We keep hearing from compound-semiconductor fabs that their research-size growth machines can't keep up. I'd like us to build a production molecular beam epitaxy system, six a year. It has to grow on four 100 mm wafers at once (SEMI, 0.525 thick, 32.5 flat), spun at 30 rpm or more, at 700 °C, with 900 °C for cleaning bare carriers. They want 20 wafers loaded per pump-down, and room to park as many again under vacuum. It needs at least ten sources, including nitrogen and an arsenic supply of at least 1.5 litres. Each beam must start or stop within 0.3 s.

Base pressure is 2e-10 mbar or better after a day's bake at 130 °C, with no oil or grease in the vacuum. Customers' sources come on CF160 flanges to ISO 3669, and openings between chambers are the SEMI 50 x 336 mm slit. Sources and arsenic must come out without dismantling the main chamber. The bay is 2.5 x 4.0 m with 2.3 m of height, cabinet doors open, and the floor takes 2,500 kg. The heating supplies and other support equipment stand elsewhere. The site gives us 25 kW for heating sources and wafers, 25 l/min of water at 3 bar, 6 bar air and liquid nitrogen. I want an emergency stop within reach at the sources and at the loading side.

We have our own vacuum fabrication shop with welding, sheet metal, turning, milling, grinding, cleaning and clean assembly. Around us are the usual suppliers: foundries, forges, heavy machining, spinning, plastics, refractory metals, technical ceramics, plating and coating, electronics, and the vacuum component catalogues.

**Design reasoning**

**Four wafers through a 50 mm slit**

The wafers and the slit fix the carrier. I put four wafers on a 73 mm radius. Neighbouring centres are then 103.2 mm apart, and 100.6 mm pockets leave 2.6 mm of metal between them. That gives a molybdenum platen 270 mm across and 18 mm high. The fork that carries it is 284 mm wide, so it has 26 mm each side in the 336 mm slit.

Loading 20 wafers means five platens. I give the lock a cassette of six shelves and build a second, doorless station like it for parking. Both hang on a central transfer chamber, so the growth chamber never sees air during loading.

The simplest way to move a platen is a straight magnetic rod. From the transfer chamber's centre to the growth centre is 1,230 mm, and the rod needs that length again outside the far wall. Measured from the pumps at the other end, the machine becomes about 4.5 m long, and the bay is 4.0 m. So I fold the arm: two links of 375 mm and a 510 mm fork reach 1,260 mm. Drawn in, the platen's centre is 316 mm from the pivot and its rim 11 mm from the wall, which sets the chamber at 940 mm diameter.

Steel bands at 2:1 and 1:2 keep the fork pointing straight and need no lubricant. On the 30 mm pulley a 0.08 mm band bends at 193,000 × 0.08 / 30 = 515 MPa. Hard-rolled 301 yields near 965 MPa, but the band's pull comes on top; that sum and the fatigue life are still to be done. The fork is molybdenum because it touches hot platens.

The electrical cabinet has to go somewhere too. At the end of the machine its 550 mm would bring the length to about 4.1 m; at the side it would bring the width to about 2.7 m. It goes under the transfer chamber and carries two of its three legs.

**Twelve beams on one point**

Ten sources are required; twelve divide the circle at 30°. Standing upright under a flat floor, twelve 203 mm flanges need a ring of about 392 mm radius, and their beams would pass outside the wafers. They must lean inward. With the flange faces 775 mm from the platen's centre, a 30° lean puts neighbours 201 mm apart, so the flanges touch. At 45° they are 284 mm apart, with room for a spanner. The bottom head is therefore a 45° cone.

Seven positions get large cells, three get dopant cells, one the arsenic cracker and one the nitrogen plasma source. Crucibles are deposited PBN; heaters, shields and stalks are tantalum. The titanium arsenic reservoir is 118 mm in bore and 152 mm deep under its head, which is 1.66 litres.

Each beam gets a tantalum blade on a straight push rod. A bellows drive would flex half a million times a year at one cycle a minute, and a crack would vent the chamber. I use an air piston coupled by magnets through a closed tube. The stroke is 102 mm at 500 mm/s, or 0.2 s. Open, the blade's edge is 50 mm from the old centre. The crucible's 31 mm radius, seen at 45° on the level blade, is 31 / cos 45° = 44 mm, so the mouth is uncovered. The blade is 89 mm wide, so the whole shutter comes out through its own 96 mm port.

**Spinning and heating from above**

The platen hangs face down in a ring turned by a hollow spindle. The heater's 14 mm stem stands still inside the spindle's 19 mm bore. An oil-based rotary seal is ruled out, so magnets drive through a can wall, and the bearings inside run on a dry film. A stepper with a 4:1 belt gives 40 rpm.

The lift needs only three heights: receive, hand over and grow. A three-position air cylinder does that. At 6 bar its 40 mm bore less a 16 mm rod gives 1,056 mm² × 0.6 = 633 N. The bellows pulls down with about 250 N, and I estimate 410 N with the weight.

At 900 °C a black surface gives off 107 kW/m². The carriers are bare then, so I take their four open 96 mm windows as black and the molybdenum's emissivity as 0.2: the platen's lower face loses about 3.7 kW. I choose a 5 kW two-zone heater.

**Holding the vacuum**

The chamber is 304L, 1,150 mm across with an 8 mm wall. A flat 10 mm lid, clamped at its rim, would see 0.75 × 0.1 × 567² / 10² = 241 MPa, above the steel's yield. A dome of 2,200 mm radius and the same thickness sees 0.1 × 2,200 / 20 = 11 MPa away from its openings, and buckles at about 0.365 × 193,000 × (10 / 2,200)² = 1.5 MPa, against a load of 0.1. The cone's flat floor is worked harder: its rim sees 0.75 × 0.1 × 275² / 8² = 89 MPa before the holes are counted, and it moves in by about 1 mm. The stress at the holes must be worked out before release.

An elastomer lid seal would let air permeate along 3.6 m of joint. I use copper wire under 104 M10 bolts.

Two 2,200 l/s cryopumps do the main pumping, each behind its own gate, so one can regenerate while the other runs. A nitrogen-cooled jacket surrounds the growth zone, and a water-cooled cone above the sources catches stray heat and vapour. The cold jacket shrinks 540 × 0.0028 = 1.5 mm in radius, so it hangs on three thin straps and its pipes have bellows.

Water is shared out: 1.5 l/min to each of eight cooled sources and 8 to the panel, held by a 4 mm restrictor. That makes 20 l/min.

**Making six a year**

Six a year doesn't justify press dies or castings. Shells are laser cut and rolled, heads are spun, and ports are bored afterwards. The two 1,220 mm flanges start as hoops of 55 × 45 bar, about 72 kg each; a solid disc would weigh 415 kg. Short ports are turned in one piece with their necks; the longest and the slanted ones are tube welded into a flange. The chambers' joints are TIG welded from inside, so that they leave no gap open to the vacuum, and most of the stainless steel is electropolished. Platens, fork and holder ring are machined molybdenum.

Pumps, valves, gauges, windows, feedthroughs, motors, bearings, seals and switchgear are bought.

Assembly runs upward and then outward:

1. Base, growth chamber, pump lines, water panel and shutters.
2. Lid with the cold jacket hanging from it, then the manipulator, built aside and lowered in.
3. Sources and instruments.
4. Cabinet, transfer chamber with robot, then the two stations.
5. Hoses and cables.

**Check against the brief**

- Wafers: met. Four per platen, 24 per load, and six more platens parked. One flaw: a wafer's flat lies 47.3 mm from its centre and the window's radius is 48 mm, so a sliver of 0.7 mm stays open there; pocket and window must each get a flat.
- Sources: met. Twelve positions on CF160, one of them for nitrogen.
- Arsenic: the reservoir holds 1.66 litres, but it goes back in with its open mouth leaning at 45°, where a level fill reaches the lip at about 1.2 litres. Lumps pile higher than that; whether 1.5 litres stays in is to be tested. I can't count on a heap, so the reservoir and its heater sleeve must be 40 mm longer: 109 cm² × 4 cm adds 0.44 litres, which makes about 1.6 litres level. Its way out above the base has to be checked.
- Beam switching: 0.2 of the 0.3 s by the drive's speed; valve, hose and cushions add to it; to be timed.
- Spin: met, 40 rpm against 30.
- Temperature: at 700 °C, with the wafers as black, the lower face loses (0.029 + 0.028 × 0.2) × 51 = 1.8 kW and the gap above the platen up to 1.1 kW. That leaves 2.1 kW for shields, sides and stem, whose loss isn't worked out yet. For cleaning, 5 kW stands against about 3.7 kW from the lower face at 900 °C. The heater runs hotter than the platen and shines through the open windows. The platen is heated from above only and radiates from both faces, so about 2 × 107 kW/m² must fall on it, and the windows alone let 0.029 m² × 214 = 6.2 kW through: 900 °C is missed. Bare carriers must be cleaned with molybdenum blanks in their pockets, which the buyer has yet to agree to and which cuts the lower face's loss to 0.057 × 0.2 × 107 = 1.2 kW. The 13 mm gap between the heater's can and the platen still lets out up to 0.011 m² × 214 = 2.4 kW, which leaves 1.4 kW for shields, sides and stem; whether the covered ledges come clean is to be tested, with the temperature and its uniformity.
- Pressure: to be tested. Assuming 10 m² of baked steel at 1e-12 mbar l/s per cm² and half the pumps' speed, I get 1e-7 / 2,200 = 5e-11 mbar.
- Bake at 130 °C: to be tested. The belt and motor on the manipulator's air side are among the parts to watch; the shutter drives' ABS covers and the polyurethane hoses near the chamber don't stand 130 °C and must come off or stay cooler.
- No oil or grease: met for the bearings, gears and slides specified here; the bought feedthroughs, the lock's pump and the roughing pumps must be ordered dry too.
- Slit: the standard size is met. The wrist passes with 3 mm above and 4.5 mm below before the arm sags. I estimate 7.5 mm of sag at the loaded fork, which leaves 3.5 mm over the holder's lip; the empty fork clears the lip by 3 mm. The sag at the wrist must be worked out too. These gaps must be measured at full reach, empty and loaded.
- Space: met, in 2.5 × 4.0 × 2.3 m. About 2.27 m wide with cabinet doors open, 3.55 m long, and 2.04 m high at the elevator towers.
- Mass: estimated at 2,050 kg dry. Adding up the pieces gives nearer 2,240 kg. A full cold jacket adds 82 litres × 0.81 = 66 kg of nitrogen, and water and charges roughly 50 kg, so about 2,360 kg stands on the floor, under 2,500; to be weighed.
- Heating power: met. 5 + 7 × 1.5 + 3 × 0.68 + 1.65 + 0.6 = 19.8 kW of the 25, which leaves 5.2 kW for the supplies' losses.
- Water: 20 of the 25 l/min, plus a small line to the lock's pump; the pressure drop is to be worked out against 3 bar, flows to be set on test. A large cell at full power warms its own 1.5 l/min by 14 K.
- Service without dismantling the chamber: met for nine sources, which draw straight out. Two dopant cells beside the cabinet must be lowered or tilted on the way out. Arsenic is refilled through the tank's end with the cracker in place; removing the whole cracker means taking off its needle drive and tilting it. These three ways out aren't shown and must be drawn with the cabinet in place.
- Emergency stops: met at the loading side, with a button under the door at 760 mm height. The sources' button, at 1,060 mm, is on one side of the chamber only. From the sources on the far side it is out of reach, so there the target is missed and another button is needed.

The model below still has the short reservoir, round pockets and windows, no blanks and a single button at the sources. All four must be put right before release.

design.py (build123d, millimetres) builds the pieces and their assembly, and ends with product, the parts list, where each made piece names the folder of its shop programs. Its other words: bodies: what moves as one, the first standing still; joins: how the copies of a body hold; joints: a tree, each at 0 in the pose drawn; stops: copies that meet at the end of a range; loops: pins that close a linkage; couples: gears, screws, belts and cables; springs: their two ends; order: each copy with the way it comes from, and how far; show: about six seconds of the product at work; yearly: how many are made in a year; spec: the ratings, loads, sizes and flows of such a product; drives: what moves each axis; tools: tool points with their payload; harnesses: wires and cables with their ends, holds and runs, cut to length. Part 1 of 12:

FILE: design.py
import re
from contextlib import contextmanager
from math import acos, asin, atan2, ceil, copysign, cos, degrees, hypot, pi, radians, sin, sqrt, tan
from typing import NamedTuple

from build123d import *


class Flange(NamedTuple):
    outside: float
    thick: float
    bolts: int
    thread: int
    circle: float
    recess: float
    knife: float
    gasket_bore: float
    tube: float
    bore: float


class Main(NamedTuple):
    radius: float
    z: float
    start: float
    span: float
    large_unions: tuple


class Furnace(NamedTuple):
    d: float
    length: float
    crucible: float
    circle: float
    legs: int
    wire: float
    foil: float
    hub: float


# Knife-edge flanges to ISO 3669, and the tubes welded to them
CF = {
    16: Flange(34, 7.5, 6, 4, 27, 21.4, 18.3, 16, 20, 16),
    40: Flange(70, 12.7, 6, 6, 58.7, 48.3, 41.9, 37, 40, 36),
    63: Flange(114, 17.5, 8, 8, 92.2, 82.5, 77.2, 63.7, 70, 66),
    100: Flange(152, 20, 16, 8, 130.3, 120.6, 115.3, 101.8, 100, 96),
    160: Flange(203, 22, 20, 8, 181, 171.4, 166.1, 152.6, 150, 146),
    200: Flange(254, 24.5, 24, 8, 231.8, 222.2, 216.9, 203.4, 200, 194),
    250: Flange(305, 26, 32, 8, 284, 273.1, 267.5, 254, 200, 194),
}
KNIFE_DEPTH, KNIFE_FLOOR, KNIFE_ANGLE, KNIFE_BACK, GASKET_T, TUBE_SEAT = 0.65, 1.2, 20, 0.3, 2, 8
KNIFE_ROOT = {size: 0.55 if size == 16 else 1.05 for size in CF}  # a flat as wide as the tool beside the recess wall
EDGE = 0.5  # chamfer on turned edges and lead-ins
SEAM = 0.8  # width and depth of the joint lines on bought units
WELD_PLAY, STUB_PLAY = 0.2, 0.1  # on the diameter: a bored seat over its stock tube, a stub under its drilled hole
# Metric screws: pitch, clearance hole, socket head, hexagon, its height, nut's height, key
METRIC = {
    2: (0.4, 2.4, 3.8, 4, 1.4, 1.6, 1.5),
    3: (0.5, 3.4, 5.5, 5.5, 2, 2.4, 2.5),
    4: (0.7, 4.4, 7, 7, 2.8, 3.2, 3),
    5: (0.8, 5.5, 8.5, 8, 3.5, 4.7, 4),
    6: (1, 6.7, 10, 10, 4, 5.2, 5),
    8: (1.25, 8.4, 13, 13, 5.3, 6.8, 6),
    10: (1.5, 11, 16, 16, 6.4, 8.4, 8),
    12: (1.75, 13.5, 18, 18, 7.5, 10.8, 10),
}
PITCH, CLEAR, CAP_D, HEX_AF, HEX_H, NUT_H, KEY_AF = ({d: row[k] for d, row in METRIC.items()} for k in range(7))
BEARINGS = {"6804": (20, 32, 7), "6805": (25, 37, 7), "6808": (40, 52, 7)}
FOR_VACUUM = "for UHV: open, silicon nitride balls, tungsten disulphide dry film, bakeable to 250 C"
BEARING_GRADES = {"6804": (f"2.4 kN, {FOR_VACUUM}", "stainless steel 440C", 9), "6805": (f"2.9 kN, {FOR_VACUUM}", "stainless steel 440C", 11), "6808": ("3.4 kN", "bearing steel 100Cr6", 16)}
BEARING_FIT, PRESS, SLIP, ABUTMENT = 0.01, 0.04, 0.05, 3  # on the diameter: a k5 journal or an M6 seat, a press fit, a pilot, a bearing's shoulder
CLIP_T, CLIP_W, CLIP_GROOVE, CLIP_DEPTH = 1.2, 2.2, 1.3, 0.6  # spiral retaining rings

# Base and cabinet
BASE_W, BASE_L, BASE_T, BASE_TOP, BASE_Y = 1300, 1700, 12, 130, -400
BOX, BOX_WALL, TAPPED_WALL = 60, 3, 5
BASE_RAIL_X, BASE_RAIL_L, BASE_FOOT_Y, BASE_CROSS_Y = 590, 1660, 715, (-800, 15, 400, 800)
STUD_D, STUD_PITCH, STUD_TOP, BOSS_D, BOSS_H, VENT_D = 20, 2.5, 98, 39, 20, 6
COLLAR_D, COLLAR_BORE, COLLAR_SEAT, COLLAR_H = 108, 88, 100, 55
LEG_D, LEG_WALL, FOOT_D, FOOT_T, FOOT_CIRCLE, FOOT_CLEAR = 80, 4, 130, 10, 105, 9
CAB_W, CAB_D, CAB_Y, CAB_BOTTOM, CAB_TOP, CAB_TOP_T = 1330, 550, 950, 100, 630, 10
CAB_POST_H = CAB_TOP - CAB_TOP_T - CAB_BOTTOM
CAB_MID = CAB_BOTTOM + CAB_POST_H / 2
PANEL_T, DOOR_GAP, DOOR_FOLD, DOOR_SWING = 2, 3, 18, 100
CAB_DOOR_W, CAB_DOOR_H = CAB_D - 2 * (BOX + DOOR_GAP), CAB_POST_H - 2 * (BOX + DOOR_GAP)
LOUVRE_L, LOUVRE_W, LOUVRE_H, LOUVRE_PITCH, LOUVRE_ROWS, LOUVRE_COLUMNS = 60, 10, 5, 18, 16, (-100, 5, 110)
HINGE_D, HINGE_L, KNUCKLE_L = 12, 60, 30
POST_W, POST_PLATE, ANCHOR_X = 100, 160, 64
WAY_X, WAY_Y, WAY_D, LIFTING_THREAD, CASTOR_THREAD = 360, 160, 80, 12, 12
PLATE_THICK, DOOR_STOP_W, DOOR_STOP_T, GLAND_D, MAINS_D, BUTTON_D, BUTTON_TRAVEL = 6, 44, 12, 25, 11, 22, 5
BOARD_L, BOARD_W, BOARD_T, BOARD_X, BOARD_Z = 150, 72, 1.6, 350, 20
BOARD_PLUGS, INTERLOCKS = {"J1": (-66, 29), "J2": (0, 29), "J3": (-9, -30), "J4": (33, -30)}, ("ARM_IN", "DOOR_SHUT", "WATER_GOOD", "VACUUM_GOOD")
ISLAND_R, ISLAND_W, ISLAND_L, ISLAND_H, ISLAND_PORT_Z, ISLAND_PITCH = 190, 70, 130, 66, 28, 20

# Growth chamber
WALL_R, WALL_T, WALL_BOTTOM = 575, 8, 785
INNER_R = WALL_R - WALL_T
FLOOR_R, KNUCKLE_R = 300, 60
FLOOR_Z = WALL_BOTTOM - (WALL_R - FLOOR_R)
LID_D, LID_T, LID_SEAL_Z, LID_CIRCLE, LID_BOLTS, LID_BOLT_L, LID_WIRE = 1220, 38, 1337, 1190, 104, 90, 1158
DOME_R, DOME_T, DOME_LEDGE, PILOT_H = 2200, 10, 4, 3
WALL_TOP, LID_TOP = LID_SEAL_Z - LID_T + PILOT_H, LID_SEAL_Z + LID_T
COVER_D, COVER_T, COVER_CIRCLE, COVER_BOLTS, COVER_WIRE = 486, 21, 466, 48, 440
NECK_D, NECK_BORE, NECK_L = 436, 424, 65
WIRE_W, WIRE_T = 3, 1.5  # copper wire as crushed
TRANSFER_Z, GROWTH_Z = 1165, 1240
LEG_R, LEG_AZIMUTHS = 388, (-98, -8, 82, 172)
LEG_H = FLOOR_Z + LEG_R - FLOOR_R - BASE_TOP - FOOT_T
EYE_R, EYE_AZIMUTHS = 360, (-6, 114, 234)
HANDLE, LACING_BAR, LACING_SEAT = (130, 30, 8, 12), (80, 25, 8, 12), 4  # width, height, wire and bend of each
EYE_W, EYE_H, EYE_T, EYE_HOLE = 60, 40, 12, 30
PLATE_AZIMUTH, PLATE_SPAN, PLATE_Z, PLATE_H, PLATE_T, PLATE_MARGIN, PLATE_PIN_D, PLATE_PIN_L = 143.5, 34, 1032, 110, 1.5, 10, 4, 5
# Ports in the wall: flange, azimuth, height, radius of the face
WALL_PORTS = {
    "viewport": (100, -3, 1172, 618),
    "screen": (63, -31, 1168, 630),
    "flux": (63, 26, 1115, 622),
    "gun": (63, 149, 1195, 622),
    "gauge": (100, 169, 1195, 618),
    "front spare": (40, -47, 1247, 592),
    "rear spare": (40, 189, 1247, 592),
}
GUN_TILT = 4.6  # it faces the screen, and aims at the wafers 50 before the platen's centre
# Ports in the lid: flange, azimuth, radius, height of the face
BAYONET_Z, BAYONET_L, EXHAUST_Z, EXHAUST_L = 1455, 110, 1484, 135
LID_PORTS = {
    "exhaust": (100, -64, 505, EXHAUST_Z),
    "inlet": (63, 62, 420, BAYONET_Z),
    "second exhaust": (100, -130, 505, EXHAUST_Z),
    "relief": (63, -158, 505, BAYONET_Z),
    "level": (63, 174, 505, BAYONET_Z),
    "valve": (40, 159, 505, 1448),
    "spare": (40, -4, 434, 1429),
    "pump": (160, 111, 455, 1542),
}

# Cooling panels
CRYO_OUT, CRYO_IN, CRYO_THROAT, CRYO_SKIN, CRYO_PLATE = 540, 500, 200, 3, 4
SEPARATOR_T = 10  # between its stays it bears 80 MPa at the relief valve's 1.5 bar, with vacuum outside
CRYO_BOTTOM, CRYO_CEILING, CRYO_TOP = 1050, 1270, 1350
SLEEVE_OUT, SLEEVE_IN, SLEEVE_L, SIGHT_D, PUMP_SLEEVE_D = 543, 493, 58, 80, 180
SIGHTED = ("viewport", "screen", "flux", "gun", "gauge")
STAY_R, STAYS, STAY_D, NITROGEN_D, EXHAUST_D, PIPE_WALL = 340, 8, 16, 25, 35, 1.5
HANGER_AZIMUTHS, HANGER_FOOT = (0, 120, 240), 25
ROOF_TOP, HANGER_R, HANGER_W, HANGER_T, BELLOWS_L, BELLOWS_FOLD = CRYO_TOP + SEPARATOR_T, (NECK_D + NECK_BORE) / 4, 40, 2, 54, 4
BELLOWS_FOOT = ROOF_TOP - 4
PANEL_S, PANEL_GAP, PANEL_SKIN, PANEL_HALF, BEAM_SLEEVE_D = 504, 16, 3, 208, 120
PANEL_FACE_S, PANEL_BACK_S = PANEL_S - PANEL_GAP / 2 - PANEL_SKIN, PANEL_S + PANEL_GAP / 2
WATER_PIPE_R, WATER_PIPE_D, WATER_PIPE_END, RISER_L = 250, 14, 450, 335
WATER_PIPE_AZIMUTHS = {"feed": 22, "drain": 142, "return": 262}

# Water mains: a ring on the wall feeds the sources, a ring inside the legs takes the water back
MAIN_D, MAIN_WALL, MAIN_OFFSET, UNION_D, UNION_L, LARGE_UNION_L, FLOW_SWITCH_L, BRANCH_SWITCH_L = 20, 2, 12, 10, 30, 42, 80, 45
PANEL_RESTRICTOR_D = 4
MAINS = {"feed": Main(WALL_R + MAIN_D / 2 + STUB_PLAY, 793, 112, 308, (22, 227)), "return": Main(LEG_R - (LEG_D + MAIN_D) / 2, 485, 135, 320, (226, 285))}

# Sources: s is measured along a source's axis from the platen's centre
SOURCES, SOURCE_FIRST, SOURCE_TILT, SOURCE_PORT_S, MOUTH_S = 12, -53, 45, 775, 640
SOURCE_AZIMUTHS = [SOURCE_FIRST + k * 360 // SOURCES for k in range(SOURCES)]
SOURCE_KINDS = ("Standard", "Standard", "Short", "Dopant", "Dopant", "Dopant", "Cracker", "Standard", "Standard", "Standard", "Long", "Plasma")
JACKET_L = {"Short": 205, "Standard": 245, "Long": 345, "Dopant": 0}
JACKET_D, JACKET_WALL, JACKET_OUTLET_Z, JACKET_INLET, JACKET_RING_Z = 160, 2, 95, 65, 72
CELL, DOPANT = Furnace(100, 220, 62, 70, 24, 1.2, 84, 48), Furnace(66, 80, 22, 44, 20, 1, 56, 28)
SHIELD_WALL, CRUCIBLE_SHORT, CELL_BASE_T, BAFFLE_GAP = 1, 22, 8, 4
STALK_D, STALK_BORE, STALK_SEAT, STALK_VENT = 22, 19, 10, 5
FILAMENT_END, FILAMENT_TAIL, TAIL_GRIP, TAIL_CLEAR, LEAD_CRANK, CRANK_Z = 13.5, 14, 8, 4.5, 8.5, -23
SPACER_H, SPACER_T, SPACER_HOLE, SPACER_PLAY, FOIL_T, END_PLAY = 15, 2, 1.5, 3, 0.3, 0.4
LOOP_D, LOOP_WALL, LOOP_LEGS, LOOP_END, LOOP_SEAT, SHROUD_T = 6, 1, 6, 24, 9, 2
PROBE_D, FEEDTHROUGH_D, COUPLING_D, COUPLING_L, SOCKET_Z, PROBE_L = 12, 18, 12, 135, 36, 82
GUARD_X, GUARD_Y, GUARD_L, GUARD_BAR_D, GUARD_BAR_Z, GUARD_PIN, GUARD_PIN_L, CELL_PIPE_X = 44, 50, 110, 10, 99, 8, 5, 68
TANK_D, TANK_WALL, TANK_Z, TANK_FACE, TANK_END, TANK_COLLAR, COLLAR_TAP = 200, 3, 165, 70, -316, 30, 16
RESERVOIR_D, RESERVOIR_END, RESERVOIR_FLOOR, RESERVOIR_THREAD, HEAD_HALF, HEAD_SPIGOT, HEAD_NECK, NEEDLE_SEAT = 130, -200, 10, 120, 20, 18, 20, -10
SPANNER_PIN_D, SPANNER_PIN_L, SPANNER_PIN_R = 8, 5, 45
NEEDLE_BORE, SEAT_D, CRACKING_D, CRACKING_SEAT, CRACKING_THREAD_L, COLD_END_D, COLD_END_R = 10, 5, 16, 50, 20, 6, 69
HEAD_FLANGE_D, HEAD_FLANGE_T, HEAD_TAP, HEAD_PIN_D, HEAD_PIN_L, PACKING_D, PACKING_Z, PACKING_L, RESERVOIR_GASKET_T = 56, 6, 8, 4, 10, 12, 8, 20, 0.5
PLASMA_ADAPTER_L, PLASMA_GAS_Z, PORT_SEAT = 140, 100, 5

# Shutters
SHUTTER_LEAD, SHUTTER_R, SHUTTER_Z, SHUTTER_SKEW, SHUTTER_STROKE = 8, 625, 880, 22, 102
BLADE_D, BLADE_W, BLADE_T, BLADE_X, BLADE_DROP, BLADE_Z, ROD_END, ROD_AF, ROD_STUD = 104, 89, 1, 33, 42, -234, -175, 8, 12
BLADE_TAB, TAB_EDGE, TAB_L, BLADE_WAY = 30, -5, 22, 25.5  # set aside by BLADE_X and up by BLADE_WAY, the whole shutter passes its port
ARMATURE_Z, ARMATURE_L, GUIDE_D, GUIDE_BORE, GUIDE_IN, BUSH_LAND, BUSH_PLAY = 27, 25, 16, 13, -33, 24, 0.08
ACTUATOR_SEAT, ACTUATOR_END, ACTUATOR_SCREW_X, ACTUATOR_TAP, DISH_D, DISH_FLOOR_D = 16, 165, 23, 8, 98, 64

# Manipulator
MANIPULATOR_Z, MANIPULATOR_AZIMUTH, HUB_D, HUB_TOP = 1476, 43, 160, 1520
CARRIAGE_Z, CARRIAGE_T, BRACE_Z, BRACE_T, CROWN_Z, CROWN_T = 1558, 10, 1688, 6, 1730, 8
COLUMN_D, COLUMN_NECK, COLUMN_XY, LIFT_XY, SPIN_MOTOR_XY = 25, 18, ((-80, 62), (86, 54)), (40, 105), (-64, -96)
LIFT_RANGE = (-15, 75)  # hard stops at both ends, and the stop piston at 0
ROTOR_D, ROTOR_Z, ROTOR_TOP, CAN_TOP = 75, 1571, 1640, 1645
BELT_PITCH, BELT_W, BELT_BACK, BELT_CORD, BELT_GROOVE_W, BELT_GROOVE = 3, 6, 1.2, 0.38, 2, 1.25  # HTD 3M
ROTOR_TEETH, SPIN_PULLEY_TEETH, ROTOR_PULLEY_H, MOTOR_CLEAR = 84, 21, 14, 3.6  # the motor shifts on its screws to draw the belt taut
ROTOR_PULLEY_D, SPIN_PULLEY_D = (round(teeth * BELT_PITCH / pi - 2 * BELT_CORD, 2) for teeth in (ROTOR_TEETH, SPIN_PULLEY_TEETH))
CAN_FACE_Z, SPINDLE_BORE, SPINDLE_BEARINGS, ROTOR_BEARINGS, HOME_AZIMUTH = 1550, 19, (1562, 1627), (ROTOR_Z, 1631), 69
BELLOWS_FLANGE_D, LIFT_BELLOWS_D, LIFT_BELLOWS_Z, LIFT_BELLOWS_FREE = 80, 66, 1486, 115
SPINDLE_THREAD, SPINDLE_NUT_H, HEATER_HUB_T, HEATER_BOSS_D, HEATER_BOSS_H = 24, 6, 5, 36, 18
SPIDER_Z, SPIDER_T, HEATER_Z, HEATER_TOP, HEATER_D, STEM_D, STEM_TOP = 1256, 6, 1200, 1226, 270, 14, 1662
STEM_BORE, STEM_LAP, CAN_NECK_D = 12, 10, 16
PLATEN_D, PLATEN_BODY, PLATEN_H, PLATEN_RIM, WAFER_D, WAFER_T, WAFER_FLAT, WAFER_R = 270, 254, 18, 3, 100, 0.525, 32.5, 73
PLATEN_SEAT, PLATEN_FLOOR, WAFER_POCKET, WAFER_WINDOW, WAFER_LEDGE = PLATEN_BODY + 0.6, 3, WAFER_D + 0.6, WAFER_D - 4, 1
PLATEN_LEAD_IN, SEAT_LIP, SEAT_BEVEL, PLATEN_KG = 1, 2, 1.5, 1.5  # the fork holds it within 0.3, and it finds its seat from 2.8 off centre
RING_D, RING_BORE, RING_T, RING_POST_R, RING_POST_AZIMUTHS = 360, 248, 4, 172, (60, 120, 240, 300)

# Pump lines: x, and y of the gate valve's inner face
PUMP_Z, PUMP_LINES = 1145, ((240, -680), (-80, -722), (-400, -764))
GATE_FACE, GATE_W, GATE_T, GATE_LOW, GATE_BONNET, GATE_HEAD, GATE_TOP = 70, 270, 44, 155, 352, 550, 695
# Gates: bore, side and stroke. Valves: gate, width and height of the bonnet, grams
GATE_SIZES, INDICATOR_D = {"Large": (200, 224, 215), "Small": (96, 106, 105)}, 32
GATES = {"Right": ("Large", GATE_W, GATE_BONNET, 17200), "Middle": ("Small", 116, GATE_BONNET, 14000), "Left": ("Large", 236, 530, 18500)}
SHIELD_W, SHIELD_D, SHIELD_T, SHIELD_LOW, SHIELD_GAP = 116, 96, 1.5, 140, 0.5
SHIELD_LEG, SHIELD_NOTCH = (SHIELD_D - SHIELD_GAP) / 2, (SHIELD_D - GATE_T) / 2 - SHIELD_GAP
SPOOL_L, TRAP_SPOOL_L, TRAP_BRANCH, TRAP_HEIGHT, TRAP_L = 185, 340, 190, 340, 258
DUCT_GAUGE_YS, DUCT_GAUGE_TILT, DUCT_VENT_DROP, ANALYSER_Y, ANALYSER_DROP = (-558, -400), 28, 46, -630, 135

# Transfer chamber and robot
TRANSFER_Y, TRANSFER_R, BELLY_BOTTOM, BELLY_TOP, RIM_TOP, CROWN_R = 1230, 470, 1100, 1235, 1250, 455
CROWN_KNEE, CROWN_NECK, TRANSFER_COVER_Z = 1285, 1364, 1417
TRANSFER_FLOOR_D, TRANSFER_FLOOR_Z, TRANSFER_FLOOR_T = 600, 1005, 20
TRANSFER_LEG_R, TRANSFER_LEG_AZIMUTHS = 250, (-30, -150, 90)
TRANSFER_VIEWS, TRANSFER_VIEW_R = (-44, 70, 195), 520
BYPASS_X, BYPASS_YS, ELBOW = -400, (590, 850), 63
RAIL_R, RAIL_Z, RAIL_D = 463, 1306, 12
WELL_AZIMUTH, WELL_R, WELL_D, WELL_BOTTOM, WELL_TOP = 3, 395, 114.3, 740, 1085
SLIT_W, SLIT_H, SLIT_NECK_W, SLIT_NECK_H, SLIT_FLANGE_W, SLIT_FLANGE_H, SLIT_FLANGE_T = 336, 50, 384, 62, 430, 96, 10  # SEMI slit 50 x 336
SLIT_FACE_R, SLIT_VALVE_T, SLIT_STROKE, SLIT_CORNER = 492, 30, 60, 6
SLIT_STUDS = [(sx * x, sy * y) for x, y in ((23, 39.5), (69, 39.5), (115, 39.5), (161, 39.5), (198, 16)) for sx in (-1, 1) for sy in (-1, 1)]
ARM_L, FORK_L, ARM_ANGLE, SHOULDER_OFFSET = 375, 510, 105, 125
ARM_SWING = round(ARM_ANGLE - degrees(acos((TRANSFER_Y - FORK_L) / (2 * ARM_L))), 1)
UPPER_ARM_Z, UPPER_ARM_FLOOR, UPPER_ARM_H, FOREARM_Z, FOREARM_FLOOR, FOREARM_H = 1110, 16, 33, 1147, 6, 20
FORK_T, FORK_LIP, FORK_POCKET, FORK_TIP, HAND_Z, HAND_H, HAND_L, HAND_W, HAND_LAP = 6, 2, PLATEN_D + 0.6, 55, 1170, 16, 355, 40, 50
# Hand-over. At full reach the fork droops 4 empty and 7.5 laden. With the lift on its middle stop (0) the empty fork passes 3 over the
# holder's lip and 4 under the platen's rim; on the low stop (-15) the platen lies in the fork, 3.5 over the lip. A cassette steps down 9.
FORK_Z = TRANSFER_Z + PLATEN_H - PLATEN_RIM - FORK_T
ELBOW_D, ELBOW_POST_D, BAND_W, BAND_T, BAND_WAY, DEAD_WRAP, PEG_D, PEG_L = 40, 30, 7, 0.08, 10, 60, 3, 2
MODULE, PINION_TEETH, WHEEL_TEETH, PRESSURE_ANGLE, BACKLASH, WHEEL_W, WHEEL_BORE = 2.5, 25, 75, 20, 0.06, 12, 60
SUN_D, WRIST_D = 2 * ELBOW_D + BAND_T, 2 * ELBOW_POST_D + BAND_T  # 2:1 on the bands' middle line
PEDESTAL_H, DRIVE_FACE_Z, DRIVE_SHAFT_D, DRIVE_SHAFT_TOP, DRIVE_AF, DRIVE_HEX_L, WHEEL_Z = 80, 945, 12, 1036, 8, 6, 1094
CONE_L, CONE_TAPER, DRAW_SCREW_L, DRAW_THREAD = 14, 0.1, 35, 10

# Lock and storage station: azimuth from the transfer chamber, and of the elevator drive on the station
STATIONS = {"lock": (0, 0), "storage": (142, 67.5)}
STATION_AT, STATION_R, STATION_WALL, STATION_BOTTOM, STATION_FLOOR_T = 755, 212, 4, 925, 12
STATION_SEAL_Z, STATION_RING_T, STATION_LID_T, STATION_CIRCLE, STATION_BOLTS, STATION_WIRE = 1358, 22, 14, 402, 48, 382
STATION_TOP = STATION_SEAL_Z + STATION_LID_T
STATION_LEG, FENCE_SPAN = (112, 172), 85
GEAR_Z, GEAR_H, PINION_OFFSET, PINION_D, RACK_D, RACK_TOP, RACK_TUBE_L, GEAR_PORT_X = 1600, 80, 24.5, 31, 20, 1700, 240, 120
SHELVES, SHELF_PITCH, CASSETTE_TOP, ELEVATOR_RANGE = 6, 30, 1199, (-15, 150)
CASSETTE_ROD_AZIMUTHS = (0, 120, 240)  # a platen passes between them to the door and to the slit
DOOR_AZIMUTH, DOOR_Z, DOOR_FACE_R, DOOR_W, DOOR_H, DOOR_T, DOORWAY_W, DOORWAY_H = 60, 1125, 228, 346, 280, 15, 300, 220  # it faces the gap between two cassette rods
KNOB_X, KNOB_TURNS = -164, 26 * 360

ORIGIN, FLIP, UP, DOWN = Location(), Rot(180, 0, 0), (0, 0, 1), (0, 0, -1)
ALONG_X, ALONG_Y = Rot(0, 90, 0), Rot(-90, 0, 0)
TRANSFER = Pos(0, TRANSFER_Y, 0)


# ---------------------------------------------------------------- places


def at_z(z):
    return Pos(0, 0, z)


def polar(azimuth, r, z=0):
    return Rot(0, 0, azimuth) * Pos(r, 0, z)


def circle_of(diameter, count, z=0):
    """Bolt places that straddle the axes."""
    return [polar((k + 0.5) * 360 / count, diameter / 2, z) for k in range(count)]


def grid_of(x, y, z=0):
    return [Pos(sx * x, sy * y, z) for sx in (-1, 1) for sy in (-1, 1)]


def pair_of(x, y=0, z=0):
    return [Pos(-x, y, z), Pos(x, y, z)]


def within(frame, places):
    return [frame * place for place in places]


def radial(azimuth, r, z):
    """z points away from the upright axis, y up."""
    return Rot(0, 0, azimuth) * Plane((r, 0, z), x_dir=(0, 1, 0), z_dir=(1, 0, 0)).location


def source_at(azimuth, s):
    return radial(azimuth, 0, GROWTH_Z) * Rot(90 - SOURCE_TILT, 0, 0) * at_z(s)


def cone_point(s, t):
    """Radius and height of the point s along a source's axis and t above it."""
    a = radians(SOURCE_TILT)
    return s * sin(a) + t * cos(a), GROWTH_Z - s * cos(a) + t * sin(a)


def shutter_at(azimuth):
    return radial(azimuth + SHUTTER_LEAD, SHUTTER_R, SHUTTER_Z) * Rot(0, SHUTTER_SKEW, 0)


def wall_port(name, r=None):
    _, azimuth, z, face = WALL_PORTS[name]
    return radial(azimuth, r, z) if r else radial(azimuth, face, z) * Rot(GUN_TILT * (name == "gun"), 0, 0)


def lid_port(name, z=None):
    _, azimuth, r, face = LID_PORTS[name]
    return polar(azimuth, r, face if z is None else z)


def dome_z(r):
    return LID_TOP + sqrt(DOME_R**2 - r**2) - sqrt(DOME_R**2 - INNER_R**2)


def ceiling_z(r):
    """The dome's underside."""
    return dome_z(0) - DOME_R + sqrt((DOME_R - DOME_T) ** 2 - r**2)


def under_main(name, azimuth):
    return polar(azimuth, MAINS[name].radius, MAINS[name].z - MAIN_D / 2) * FLIP


def pump_line(k):
    x, y = PUMP_LINES[k]
    return Pos(x, 0, 0) * radial(-90, -y, PUMP_Z)


def duct_ports(k):
    """Gauge and vent faces on the outer side of a duct, in the duct's own frame."""
    x, y = PUMP_LINES[k]
    side = at_z(y - DUCT_GAUGE_YS[x < 0]) * Rot(0, 90 if x > 0 else -90, 0)
    return [side * Rot(-DUCT_GAUGE_TILT, 0, 0) * at_z(157), side * Pos(0, -DUCT_VENT_DROP, 138)]


def station_at(name):
    return TRANSFER * polar(STATIONS[name][0], STATION_AT)


def filament_holes(furnace):
    """From one tail round to the other."""
    return within(Rot(0, 0, 90), circle_of(furnace.circle, furnace.legs))


def tails(furnace):
    return filament_holes(furnace)[:: furnace.legs - 1]


def feedthrough_of(furnace):
    return Pos(0, tails(furnace)[0].position.Y, 0)


PUMP_SLEEVES = [radial(-degrees(acos(x / INNER_R)), SLEEVE_OUT, PUMP_Z + 10) for x, _ in PUMP_LINES]
BAYONETS, EXHAUSTS = ([name for name, row in LID_PORTS.items() if row[0] == size] for size in (63, 100))
ANALYSER_PORT = at_z(PUMP_LINES[2][1] - ANALYSER_Y) * Rot(90, 0, 0) * at_z(ANALYSER_DROP)  # under the left duct
COOLED = [azimuth for azimuth, kind in zip(SOURCE_AZIMUTHS, SOURCE_KINDS) if kind not in ("Dopant", "Cracker")]
MAIN_OUTLETS = {name: [under_main(name, azimuth - MAIN_OFFSET) for azimuth in COOLED] for name in MAINS}
MAIN_PORTS = {name: [under_main(name, azimuth) for azimuth in main.large_unions] for name, main in MAINS.items()}
WATER_PIPES = {name: polar(azimuth, WATER_PIPE_R) for name, azimuth in WATER_PIPE_AZIMUTHS.items()}
RISER_FOOT = at_z(cone_point(PANEL_S, 0)[1] + WATER_PIPE_R - cone_point(PANEL_S, 0)[0])
PLATE_RIVETS = [radial(azimuth, WALL_R + PLATE_T, z) for azimuth in (degrees(PLATE_MARGIN / WALL_R), PLATE_SPAN - degrees(PLATE_MARGIN / WALL_R)) for z in (PLATE_MARGIN, PLATE_H - PLATE_MARGIN)]
PLATE_CORNER = polar(PLATE_AZIMUTH - PLATE_SPAN / 2, 0, PLATE_Z - PLATE_H / 2)
WALL_BARS = [radial(azimuth, WALL_R - LACING_SEAT, 1060) for azimuth in (57, 64)]
WALL_BAR_SEATS = [bar * Pos(0, side * LACING_BAR[0] / 2, LACING_SEAT) for bar in WALL_BARS for side in (-1, 1)]
CABLE_WAYS = {"front": polar(-130, 618), "south": polar(-90, 88), "north": polar(90, 88)}
RING_POSTS, CASSETTE_RODS = ([polar(azimuth, RING_POST_R) for azimuth in azimuths] for azimuths in (RING_POST_AZIMUTHS, CASSETTE_ROD_AZIMUTHS))
COLUMNS = [Pos(x, y, 0) for x, y in COLUMN_XY]
LIFT, SPIN_MOTOR = Pos(*LIFT_XY, 0), polar(degrees(atan2(SPIN_MOTOR_XY[1], SPIN_MOTOR_XY[0])), hypot(*SPIN_MOTOR_XY))
COUPLINGS, GUARD_POSTS, COLD_END, COLD_END_SOCKET = pair_of(CELL_PIPE_X), grid_of(GUARD_X, GUARD_Y), Pos(0, -COLD_END_R, 0), Pos(0, 5 - COLD_END_R, 0)
ISLANDS, ISLAND_HOLES = [polar(azimuth, ISLAND_R) for azimuth in SOURCE_AZIMUTHS[::3]], [Pos(20, side * 73, 0) for side in (-1, 1)]
FOOT_HOLES = circle_of(FOOT_CIRCLE, 4)
GROWTH_LEGS = [polar(azimuth, LEG_R) for azimuth in LEG_AZIMUTHS]
TRANSFER_LEGS = [polar(azimuth, TRANSFER_LEG_R) for azimuth in TRANSFER_LEG_AZIMUTHS]
SLIT_AZIMUTHS = (-90, *(azimuth for azimuth, _ in STATIONS.values()))
GROWTH_SLIT_R, STATION_SLIT_R = TRANSFER_Y - SLIT_FACE_R - SLIT_VALVE_T, STATION_AT - SLIT_FACE_R - SLIT_VALVE_T
BYPASS_NECKS = [Pos(BYPASS_X, y, 0) * radial(way, -ELBOW, TRANSFER_Z) for y, way in zip(BYPASS_YS, (90, -90))]
BYPASS_PORTS = [neck * Rot(0, 0, 90) for neck in BYPASS_NECKS]
BYPASS_L = BYPASS_YS[1] - BYPASS_YS[0] - 2 * ELBOW
STATION_VIEW, STATION_SPARE, STATION_DOOR = radial(-10, 262, 1150), radial(0, 280, 990), radial(DOOR_AZIMUTH, DOOR_FACE_R, DOOR_Z)
STATION_GAUGE, LOCK_VENT, TRANSFER_GAUGE = radial(130, 280, 1000), radial(130, 265, 1285), radial(100, 534, 1140)
STATION_LID_PORT, SENSOR_RODS, SENSOR_SIDES = polar(-75, 150), [polar(azimuth, 94) for azimuth in (-25, 25)], {"lock": -90, "storage": 67.5}
CAB_CORNERS = grid_of((CAB_W - BOX) / 2, (CAB_D - BOX) / 2)
CASTOR_Y, LIFTING_HOLES = 125, grid_of(CAB_W / 2 - 85, 150)
CAB_FOOT_HOLES = [Pos(0, TRANSFER_Y - CAB_Y, 0) * leg * place for leg in TRANSFER_LEGS[:2] for place in FOOT_HOLES]
FLOOR_WAY, MAINS_GLAND, EARTH_STUD = Pos(330, 40, 0), Pos(540, -130, 0), Pos(470, -90, 0)
ISOLATOR_X, ISOLATOR_SHAFT_D, ISOLATOR_SHAFT_L, ISOLATOR_SCREWS, STOP_BOX_W, STOP_BOX_H = -425, 8, 438, pair_of(22), 70, 65
CATCH_D, CATCH_SWITCH, DOOR_PULL, PULL_SCREWS = 12, Pos(-11, 11, 0), Pos(CAB_DOOR_W / 2 - 16, 0, 0), within(Rot(0, 0, 90), pair_of(28))
PANEL_HOLES = [Pos(x, side * (CAB_POST_H - BOX) / 2, 0) for x in (-500, 0, 500) for side in (-1, 1)]
PLATE_BAR_X, PLATE_BAR_T = CAB_W / 2 - BOX - 15, 10
PLATE_HOLES = grid_of(PLATE_BAR_X, 170)
RAIL_HOLES, DIN_ROWS, DUCT_Y, WIRING_DUCT_Y = pair_of(490), (-125, 100), 133, -20
CAB_FLOOR, INSIDE = Pos(0, CAB_Y, CAB_BOTTOM), Pos(0, CAB_Y, 0) * radial(90, BOX - 8 - CAB_D / 2, CAB_MID)
WIRING_DUCT, ISOLATOR_HANDLE = INSIDE * Pos(0, WIRING_DUCT_Y, PLATE_THICK), Pos(ISOLATOR_X, DIN_ROWS[1], 0)


# ---------------------------------------------------------------- features


def listed(one_or_more):
    return list(one_or_more) if isinstance(one_or_more, list) else [one_or_more]


def rod(d, z0, z1, at=ORIGIN, mode=Mode.ADD):
    with Locations(*[place * at_z((z0 + z1) / 2) for place in listed(at)]):
        Cylinder(d / 2, abs(z1 - z0), mode=mode)


def hole(d, z0, z1, at=ORIGIN):
    rod(d, z0, z1, at, Mode.SUBTRACT)


def prism(sketch, z0, z1, at=ORIGIN, mode=Mode.ADD):
    solid = Solid.extrude(sketch.face(), (0, 0, abs(z1 - z0)))
    add([place * at_z(min(z0, z1)) * solid for place in listed(at)], mode=mode)


def block(x, y, z0, z1, at=ORIGIN, r=0, mode=Mode.ADD):
    with BuildSketch() as outline:
        RectangleRounded(x, y, r) if r else Rectangle(x, y)
    prism(outline.sketch, z0, z1, at, mode)


def pocket(x, y, z0, z1, at=ORIGIN, r=0):
    block(x, y, z0, z1, at, r, Mode.SUBTRACT)


def obround(x, y, z0, z1, at=ORIGIN, mode=Mode.ADD):
    with BuildSketch() as outline:
        SlotOverall(x, y)
    prism(outline.sketch, z0, z1, at, mode)


def hexagon(flats, z0, z1, at=ORIGIN, mode=Mode.ADD):
    with BuildSketch() as outline:
        RegularPolygon(flats / 2, 6, major_radius=False, rotation=30)
    prism(outline.sketch, z0, z1, at, mode)


def link_outline(d0, d1, length):
    """Two circles a length apart along x, and their tangents."""
    a = acos((d0 - d1) / 2 / length)
    near, far = (d0 / 2 * cos(a), d0 / 2 * sin(a)), (length + d1 / 2 * cos(a), d1 / 2 * sin(a))
    with BuildSketch() as outline:
        with BuildLine():
            ThreePointArc(near, (-d0 / 2, 0), (near[0], -near[1]))
            Line((near[0], -near[1]), (far[0], -far[1]))
            ThreePointArc((far[0], -far[1]), (length + d1 / 2, 0), far)
            Line(far, near)
        make_face()
    return outline.sketch


def link(d0, d1, length, z0, z1, at=ORIGIN, mode=Mode.ADD):
    prism(link_outline(d0, d1, length), z0, z1, at, mode)


def turned(points, at=ORIGIN, mode=Mode.ADD):
    """An outline of (radius, z) revolved about z."""
    with BuildSketch(Plane.XZ) as section:
        Polygon(*points, align=None)
    solid = Solid.revolve(section.sketch.face(), 360, Axis.Z)
    add([place * solid for place in listed(at)], mode=mode)


def pipe(d, bore, z0, z1, at=ORIGIN, mode=Mode.ADD):
    turned([(bore / 2, z0), (d / 2, z0), (d / 2, z1), (bore / 2, z1)], at, mode)


def disc(d, z0, z1, at=ORIGIN, edge=EDGE):
    """A round with both edges chamfered."""
    r = d / 2
    turned([(0, z0), (r - edge, z0), (r, z0 + edge), (r, z1 - edge), (r - edge, z1), (0, z1)], at)


def seat(d, floor, mouth, at=ORIGIN):
    """A bore with a lead-in at its mouth."""
    r, edge = d / 2, copysign(EDGE, mouth - floor)
    turned([(0, floor), (r, floor), (r, mouth - edge), (r + EDGE, mouth), (0, mouth)], at, Mode.SUBTRACT)


def stepped(z, *steps, edge=EDGE):
    """A shaft from z upward, each step a diameter and the height that it runs to; both ends are chamfered."""
    outline = []
    for d, top in steps:
        outline += [(d / 2, outline[-1][1] if outline else z), (d / 2, top)]
    (first, _), *between, (last, top) = outline
    turned([(0, z), (first - edge, z), (first, z + edge), *between, (last, top - edge), (last - edge, top), (0, top)])


def lead_in(d, z):
    """Under a seat of d that begins at z."""
    turned([(0, z - 2), (d / 2 - EDGE, z - 2), (d / 2, z), (0, z)])


def clip_groove(d, z):
    """For a retaining ring on a shaft or in a bore of d, from z upward."""
    pipe(d + 2 * CLIP_DEPTH, d - 2 * CLIP_DEPTH, z, z + CLIP_GROOVE, mode=Mode.SUBTRACT)


def stud(d, pitch, shoulder, tip):
    """An outside thread, with a relief of two pitches at its shoulder and a chamfer at its tip."""
    r, depth, way = d / 2, 0.7 * pitch, copysign(1, tip - shoulder)
    relief = shoulder + 2 * pitch * way
    turned([(0, shoulder), (r - depth, shoulder), (r - depth, relief), (r, relief), (r, tip - depth * way), (r - depth, tip), (0, tip)])


def drilled(d, depth, at=ORIGIN, angle=140):
    """A blind hole down from z = 0, with the drill's point."""
    turned([(0, 0), (d / 2, 0), (d / 2, -depth), (0, -depth - d / 2 / tan(radians(angle / 2)))], at, Mode.SUBTRACT)


def tapped(d, depth, at=ORIGIN, pitch=None):
    """A blind thread down from z = 0, drilled three pitches deeper."""
    pitch = pitch or PITCH[d]
    drilled(d - pitch, depth + 3 * pitch, at)
    hole(d, -depth, 0, at)


def seam(x, y, r, at):
    """Where a cap or cover of a bought unit meets its case of x by y."""
    with BuildSketch() as gap:
        Rectangle(x + 0.2, y + 0.2)
        RectangleRounded(x - 2 * SEAM, y - 2 * SEAM, r - SEAM, mode=Mode.SUBTRACT)
    prism(gap.sketch, 0, SEAM, at, Mode.SUBTRACT)


def round_seam(d, at):
    pipe(d + 2 * SEAM, d - 2 * SEAM, 0, SEAM, at, Mode.SUBTRACT)


def screw_heads(d, at):
    """Low socket heads on a face of a bought unit."""
    disc(d, -EDGE, d / 3, at)
    hexagon(d / 2.5, EDGE, d / 3, at, Mode.SUBTRACT)


def mitre(at, angle, keep=Keep.TOP):
    """A saw cut through a place, leaning about its y."""
    split(bisect_by=Plane(at * Rot(0, angle, 0)), keep=keep)


def serpentine(d, legs, near, far, tail, wall=0):
    """Wire or tube that runs along z at each of the legs in turn, with hairpins at near and far; both ends go on to tail."""
    spots = [leg.position for leg in legs]
    turns = [tail, *[(near, far)[k % 2] for k in range(len(spots) - 1)], tail]
    with BuildLine() as path:
        for spot, z0, z1 in zip(spots, turns, turns[1:]):
            Line(spot + (0, 0, z0), spot + (0, 0, z1))
        for a, b, z in zip(spots, spots[1:], turns[1:]):
            ThreePointArc(a + (0, 0, z), (a + b) / 2 + (0, 0, z + copysign((b - a).length / 2, 2 * z - near - far)), b + (0, 0, z))
    with BuildSketch(Plane(spots[0] + (0, 0, tail))) as section:
        Circle(d / 2)
        if wall:
            Circle(d / 2 - wall, mode=Mode.SUBTRACT)
    sweep(section.sketch, path.wire())


def spun_inside(start, knee, end, wall):
    a, b, c = (Vector(*p) for p in (start, knee, end))
    first, second = (Vector(-v.Y, v.X).normalized() for v in (b - a, c - b))
    return a + first * wall, b + (first + second) * (wall / (1 + first.dot(second))), c + second * wall


def spun(a, b, c, wall, radius):
    """A head of even wall: two straight runs of the outer face with a knuckle between, the metal on their left."""
    inner = spun_inside(a, b, c, wall)
    with BuildSketch(Plane.XZ) as section:
        with BuildLine():
            FilletPolyline(a, b, c, radius=radius)
            FilletPolyline(*inner, radius=radius - wall)
            Line(a, inner[0])
            Line(c, inner[2])
        make_face()
    revolve(section.sketch, Axis.Z)


def channel(width, depth, t, z0, z1, at=ORIGIN):
    """Sheet folded to a U: its back lies on y = 0, its legs point to -y."""
    with BuildSketch() as section:
        with Locations((0, -depth)):
            RectangleRounded(width, 2 * depth, 2 * t)
            RectangleRounded(width - 2 * t, 2 * (depth - t), t, mode=Mode.SUBTRACT)
            Rectangle(width, depth, align=(Align.CENTER, Align.MAX), mode=Mode.SUBTRACT)
    prism(section.sketch, z0, z1, at)


def knife_outline(size):
    """Radius and depth of the gasket recess, from its wall inward."""
    f = CF[size]
    wall, tip = f.recess / 2, f.knife / 2
    root = KNIFE_DEPTH + (wall - KNIFE_ROOT[size] - tip) * tan(radians(KNIFE_ANGLE))
    return [(wall, root), (wall - KNIFE_ROOT[size], root), (tip, KNIFE_DEPTH), (tip - KNIFE_BACK, KNIFE_FLOOR)]


def knife_edge(size, at=ORIGIN):
    """The gasket recess in a face that lies on z = 0 and looks to -z."""
    turned([(0, -1), (CF[size].recess / 2, -1), *knife_outline(size), (0, KNIFE_FLOOR)], at, Mode.SUBTRACT)


def bolt_holes(size, at=ORIGIN, tapped=False, depth=None):
    f = CF[size]
    hole(f.thread if tapped else CLEAR[f.thread], 0, depth or f.thick, within(at, circle_of(f.circle, f.bolts)))


def cf_flange(size, at=ORIGIN, tapped=False):
    disc(CF[size].outside, 0, CF[size].thick, at)
    knife_edge(size, at)
    bolt_holes(size, at, tapped)


def thread(d, z0, z1, at=ORIGIN, male=False, pitch=None):
    return [{"male": male, "d": d, "pitch": pitch or PITCH[d], "from": point(place, 0, 0, z0), "to": point(place, 0, 0, z1)} for place in listed(at)]


def point(frame, x=0, y=0, z=0):
    return [round(v, 4) for v in (frame * Pos(x, y, z)).position]


def heading(frame, way=UP):
    return [round(v, 7) for v in (frame * Pos(*way)).position - frame.position]


# ---------------------------------------------------------------- the list of pieces

PIECES = {}
STEEL, SHEET, STAINLESS, ALUMINIUM = "mild steel S235", "steel DC01", "stainless steel 304L", "aluminium 6061-T6"
BLACK, GREY, YELLOW, ORANGE = "#141416 paint", "#85898e paint", "#f2d410 plastic", "#e8641e paint"


def named(function):
    return re.sub(r"^Cf", "CF", function.__name__.removeprefix("make_").replace("_", " ").capitalize())


def made(material=STAINLESS, finish="stainless", **more):
    def enter(function):
        PIECES[named(function)] = {"folder": function.__name__.removeprefix("make_"), "material": material, "finish": finish, **more}
        return function
    return enter


def bought(sold_as, grams, finish="stainless", material="stainless steel 304", **more):
    def enter(function):
        PIECES[named(function)] = {"bought": sold_as, "grams": grams, "material": material, "finish": finish, **more}
        return function
    return enter


# ---------------------------------------------------------------- shapes that many pieces share


def tube_of(d, wall, length, z0=0):
    with BuildPart() as tube:
        pipe(d, d - 2 * wall, z0, z0 + length)
    return tube.part


def bar_of(d, length):
    with BuildPart() as bar:
        rod(d, 0, length)
    return bar.part


def box_tube(length, holes=(), width=BOX, wall=BOX_WALL):
    """Square tube along z, about its middle; holes: (diameter, x, z) in the wall on -y."""
    with BuildPart() as tube:
        block(width, width, -length / 2, length / 2, r=2 * wall)
        pocket(width - 2 * wall, width - 2 * wall, -length / 2, length / 2, r=wall)
        for d, x, z in holes:
            hole(d, -width, 0, Pos(x, 0, z) * ALONG_Y)
    return tube.part


def hoop_of(radius, d):
    with BuildPart() as hoop:
        Torus(radius, d / 2)
    return hoop.part


def arc_strip(radius, t, height, span):
    with BuildPart() as strip:
        with BuildSketch(Plane.XZ):
            with Locations((radius, 0)):
                Rectangle(t, height, align=(Align.MIN, Align.MIN))
        revolve(axis=Axis.Z, revolution_arc=span)
    return strip.part


def port_of(size, length):
    """A tapped flange and its neck; the face lies on z = 0 and looks to +z."""
    with BuildPart() as port:
        rod(CF[size].tube, -length, -CF[size].thick)
        cf_flange(size, FLIP, tapped=True)
        hole(CF[size].bore, -length, 0)
    return port.part


def weld_flange(size, tube=None, bore=None, tapped=False, floor=TUBE_SEAT):
    """The tube stands on a shoulder in the flange's back, and is welded there from the inside."""
    f = CF[size]
    with BuildPart() as flange:
        cf_flange(size, tapped=tapped)
        hole(bore or f.bore, 0, floor)
        seat((tube or f.tube) + WELD_PLAY, floor, f.thick)
    return flange.part


def neck_of(size, length):
    """The tube of a flange whose face lies on z = 0 and looks to +z."""
    return tube_of(CF[size].tube, (CF[size].tube - CF[size].bore) / 2, length - TUBE_SEAT, -length)


def slanted_neck(size, face, wall_r):
    """A level neck that meets an upright wall askew: it is mitred so that both its flanks just pass the wall."""
    r, axis = CF[size].tube / 2, face.inverse().position
    near, far = (axis.Z + sqrt((wall_r - 1) ** 2 - (x - axis.X) ** 2) for x in (-r, r))
    with BuildPart() as neck:
        add(neck_of(size, r - min(near, far)))
        mitre(at_z(round((near + far) / 2)), max(-60, min(60, round(degrees(atan2(near - far, 2 * r))))))
    return neck.part


def band_of(d0, d1, length, width, t=BAND_T):
    with BuildPart() as band:
        link(d0 + 2 * t, d1 + 2 * t, length, 0, width)
        link(d0, d1, length, 0, width, mode=Mode.SUBTRACT)
    return band.part


# ---------------------------------------------------------------- standard parts


def make_screw(d, length, vented=False):
    """ISO 4762."""
    with BuildPart() as screw:
        rod(d, -length, 0)
        rod(CAP_D[d], 0, d)
        hexagon(KEY_AF[d], d / 2, d, mode=Mode.SUBTRACT)
        if vented:
            hole(d / 4, -length, d)
    return screw.part


def captive_screws(d, length, places):
    """Those that come with a bought unit are drawn as part of it"""
    add([place * make_screw(d, length) for place in places])


def set_of(one, places):
    """The loose bolts, screws or nuts of a joint as one piece"""
    with BuildPart() as every:
        add([place * one for place in places])
    return every.part


def make_bolt_set(size, count, length):
    d = CF[size].thread
    with BuildPart() as bolt:
        rod(d, -length, 0)
        hexagon(HEX_AF[d], 0, HEX_H[d])
    one = make_screw(d, length) if size == 16 else bolt.part  # no spanner passes beside a CF16 neck
    return set_of(one, circle_of(CF[size].circle, CF[size].bolts)[:count])


def nut_of(d):
    with BuildPart() as nut:
        hexagon(HEX_AF[d], 0, NUT_H[d])
        hole(d, 0, NUT_H[d])
    return nut.part


def make_nut_set(size):
    return set_of(nut_of(CF[size].thread), circle_of(CF[size].circle, CF[size].bolts)[: CF[size].bolts // 2])


def make_gasket(size):
    f, half = CF[size], GASKET_T / 2
    with BuildPart() as gasket:
        pipe(f.recess - 0.15, f.gasket_bore, -half, half)
        turned([(f.knife / 2, KNIFE_DEPTH), (f.knife / 2 + 1.5, KNIFE_DEPTH + 1.5 * tan(radians(KNIFE_ANGLE))), (f.knife / 2 - KNIFE_BACK, KNIFE_FLOOR)], [ORIGIN, FLIP], Mode.SUBTRACT)  # the knives' bite
    return gasket.part

def make_bearing_ring(number, inner):
    bore, outside, width = BEARINGS[number]
    race = bore + 0.32 * (outside - bore)
    with BuildPart() as ring:
        pipe(*((race, bore) if inner else (outside, race + 0.1)), 0, width)
        if inner:
            pipe(race + 2, bore, width / 3, 2 * width / 3)  # the balls, as one ring
        else:
            hole(race + 2.1, width / 3 - SLIP, 2 * width / 3 + SLIP)
    return ring.part


def make_retaining_ring(d, in_bore):
    outside = d + 2 * (CLIP_DEPTH if in_bore else CLIP_W - CLIP_DEPTH)
    with BuildPart() as ring:
        pipe(outside, outside - 2 * CLIP_W, 0, CLIP_T)
        pocket(d, 5 if in_bore else 2, 0, CLIP_T, Pos(d / 2, 0, 0))
    return ring.part


@bought(f"lid bolt set, {LID_BOLTS} x M10x{LID_BOLT_L}, plated", 7000, "brass", threads=thread(10, 0, -LID_BOLT_L, circle_of(LID_CIRCLE, LID_BOLTS), True))
def make_lid_bolt_set():
    return set_of(make_screw(10, LID_BOLT_L), circle_of(LID_CIRCLE, LID_BOLTS))


@bought("wire seal flange bolt set, 48 x M8x50, plated", 1200, "brass", threads=thread(8, 0, -50, circle_of(COVER_CIRCLE, COVER_BOLTS), True))
def make_cover_bolt_set():
    return set_of(make_screw(8, 50), circle_of(COVER_CIRCLE, COVER_BOLTS))


STATION_HALF = circle_of(STATION_CIRCLE, STATION_BOLTS)[: STATION_BOLTS // 2]
UPPER_STUDS = [Pos(x, y, 0) for x, y in SLIT_STUDS if y > 0]


@bought("wire seal flange bolt set, 24 x M6x20, A4-80, plated", 160, threads=thread(6, 0, -20, STATION_HALF, True))
def make_station_bolt_set():
    return set_of(make_screw(6, 20), STATION_HALF)  # 6.3 kN each crush the wire with 250 N a mm


@bought("slit valve nut set, 10 x M6, plated", 25, "brass", threads=thread(6, 0, NUT_H[6], UPPER_STUDS))
def make_slit_nut_set():
    return set_of(nut_of(6), UPPER_STUDS)


@bought("copper wire gasket 1158", 147, "copper", "copper")
def make_lid_wire():
    return tube_of(LID_WIRE + WIRE_W, WIRE_W, WIRE_T, -WIRE_T)


@bought("copper wire gasket 440", 56, "copper", "copper")
def make_cover_wire():
    return tube_of(COVER_WIRE + WIRE_W, WIRE_W, WIRE_T, -WIRE_T)


@bought("copper wire gasket 382", 48, "copper", "copper")
def make_station_wire():
    return tube_of(STATION_WIRE + WIRE_W, WIRE_W, WIRE_T, -WIRE_T)


def wire_groove(d):
    pipe(d + WIRE_W + 0.4, d - WIRE_W - 0.4, -WIRE_T, 0, mode=Mode.SUBTRACT)


# ---------------------------------------------------------------- ports and flanges


@made()
def make_cf16_port():
    return port_of(16, 60)


@made()
def make_cf40_port():
    return port_of(40, 40)


@made()
def make_cf40_long_port():
    return port_of(40, 75)


@made()
def make_cf63_port():
    return port_of(63, 60)


@made()
def make_cf63_long_port():
    return port_of(63, 88)


@made()
def make_cf100_port():
    return port_of(100, 57)


@made()
def make_cf100_long_port():
    return neck_of(100, 120)


@made()
def make_cf160_port():
    return port_of(160, 61)


@made()
def make_cf160_long_port():
    return neck_of(160, 170)


@made()
def make_cf40_tapped_flange():
    return weld_flange(40, tapped=True)


@made()
def make_cf63_tapped_flange():
    return weld_flange(63, tapped=True)


@made()
def make_cf100_tapped_flange():
    return weld_flange(100, tapped=True)


@made()
def make_cf160_tapped_flange():
    return weld_flange(160, tapped=True)


@made()
def make_cf160_weld_flange():
    return weld_flange(160)


@made()
def make_cf200_weld_flange():
    return weld_flange(200)


@made()
def make_cf250_weld_flange():
    return weld_flange(250)


@made()
def make_cf40_blank():
    with BuildPart() as blank:
        cf_flange(40)
        seat(CF[40].tube, CF[40].thick - KNIFE_FLOOR, CF[40].thick)
    return blank.part


@bought("burst disc CF40, 0.7 bar over the air", 330)
def make_burst_disc():
    with BuildPart() as holder:  # it saves the windows if nitrogen or water fills a chamber
        cf_flange(40)
        rod(30, CF[40].thick, CF[40].thick + 4)
        hole(20, 0, CF[40].thick)
    return holder.part


def viewport_flange(size, view):
    with BuildPart() as flange:
        cf_flange(size)
        rod(view + 12, CF[size].thick, CF[size].thick + 3)
        hole(view, 0, CF[size].thick + 3)
    return flange.part


@bought("bakeable window CF63, 59 clear", 950)
def make_small_viewport():
    return viewport_flange(63, 59)


@bought("bakeable window CF63, 59 clear", 30, "clear", "glass")
def make_small_window():
    with BuildPart() as glass:
        rod(59, 13, 17)
    return glass.part


@bought("bakeable window CF100, 96 clear", 1670)
def make_large_viewport():
    return viewport_flange(100, 96)


@bought("bakeable window CF100, 96 clear", 112, "clear", "glass")
def make_large_window():
    with BuildPart() as glass:
        rod(96, 14, 20)
    return glass.part


@bought("weld-in tube union 8", 30)
def make_water_union():
    with BuildPart() as union:
        rod(UNION_D - STUB_PLAY, -2, UNION_L)
        hexagon(14, 6, 13)
        hexagon(16, 16, UNION_L - 2)
        hole(6, -2, UNION_L)
    return union.part


def hose_union(throat):
    with BuildPart() as union:
        rod(WATER_PIPE_D - STUB_PLAY, -4, LARGE_UNION_L)
        hexagon(22, 12, 20)
        hexagon(24, 23, LARGE_UNION_L - 1)
        hole(WATER_PIPE_D - 2 * PIPE_WALL, -4, LARGE_UNION_L - 12)
        hole(throat, -4, LARGE_UNION_L)
        hole(8, LARGE_UNION_L - 8, LARGE_UNION_L)  # through the tail that bears the hose's wall
    return union.part


@bought("weld-in hose union 16 x 11", 85)
def make_large_union():
    return hose_union(8)
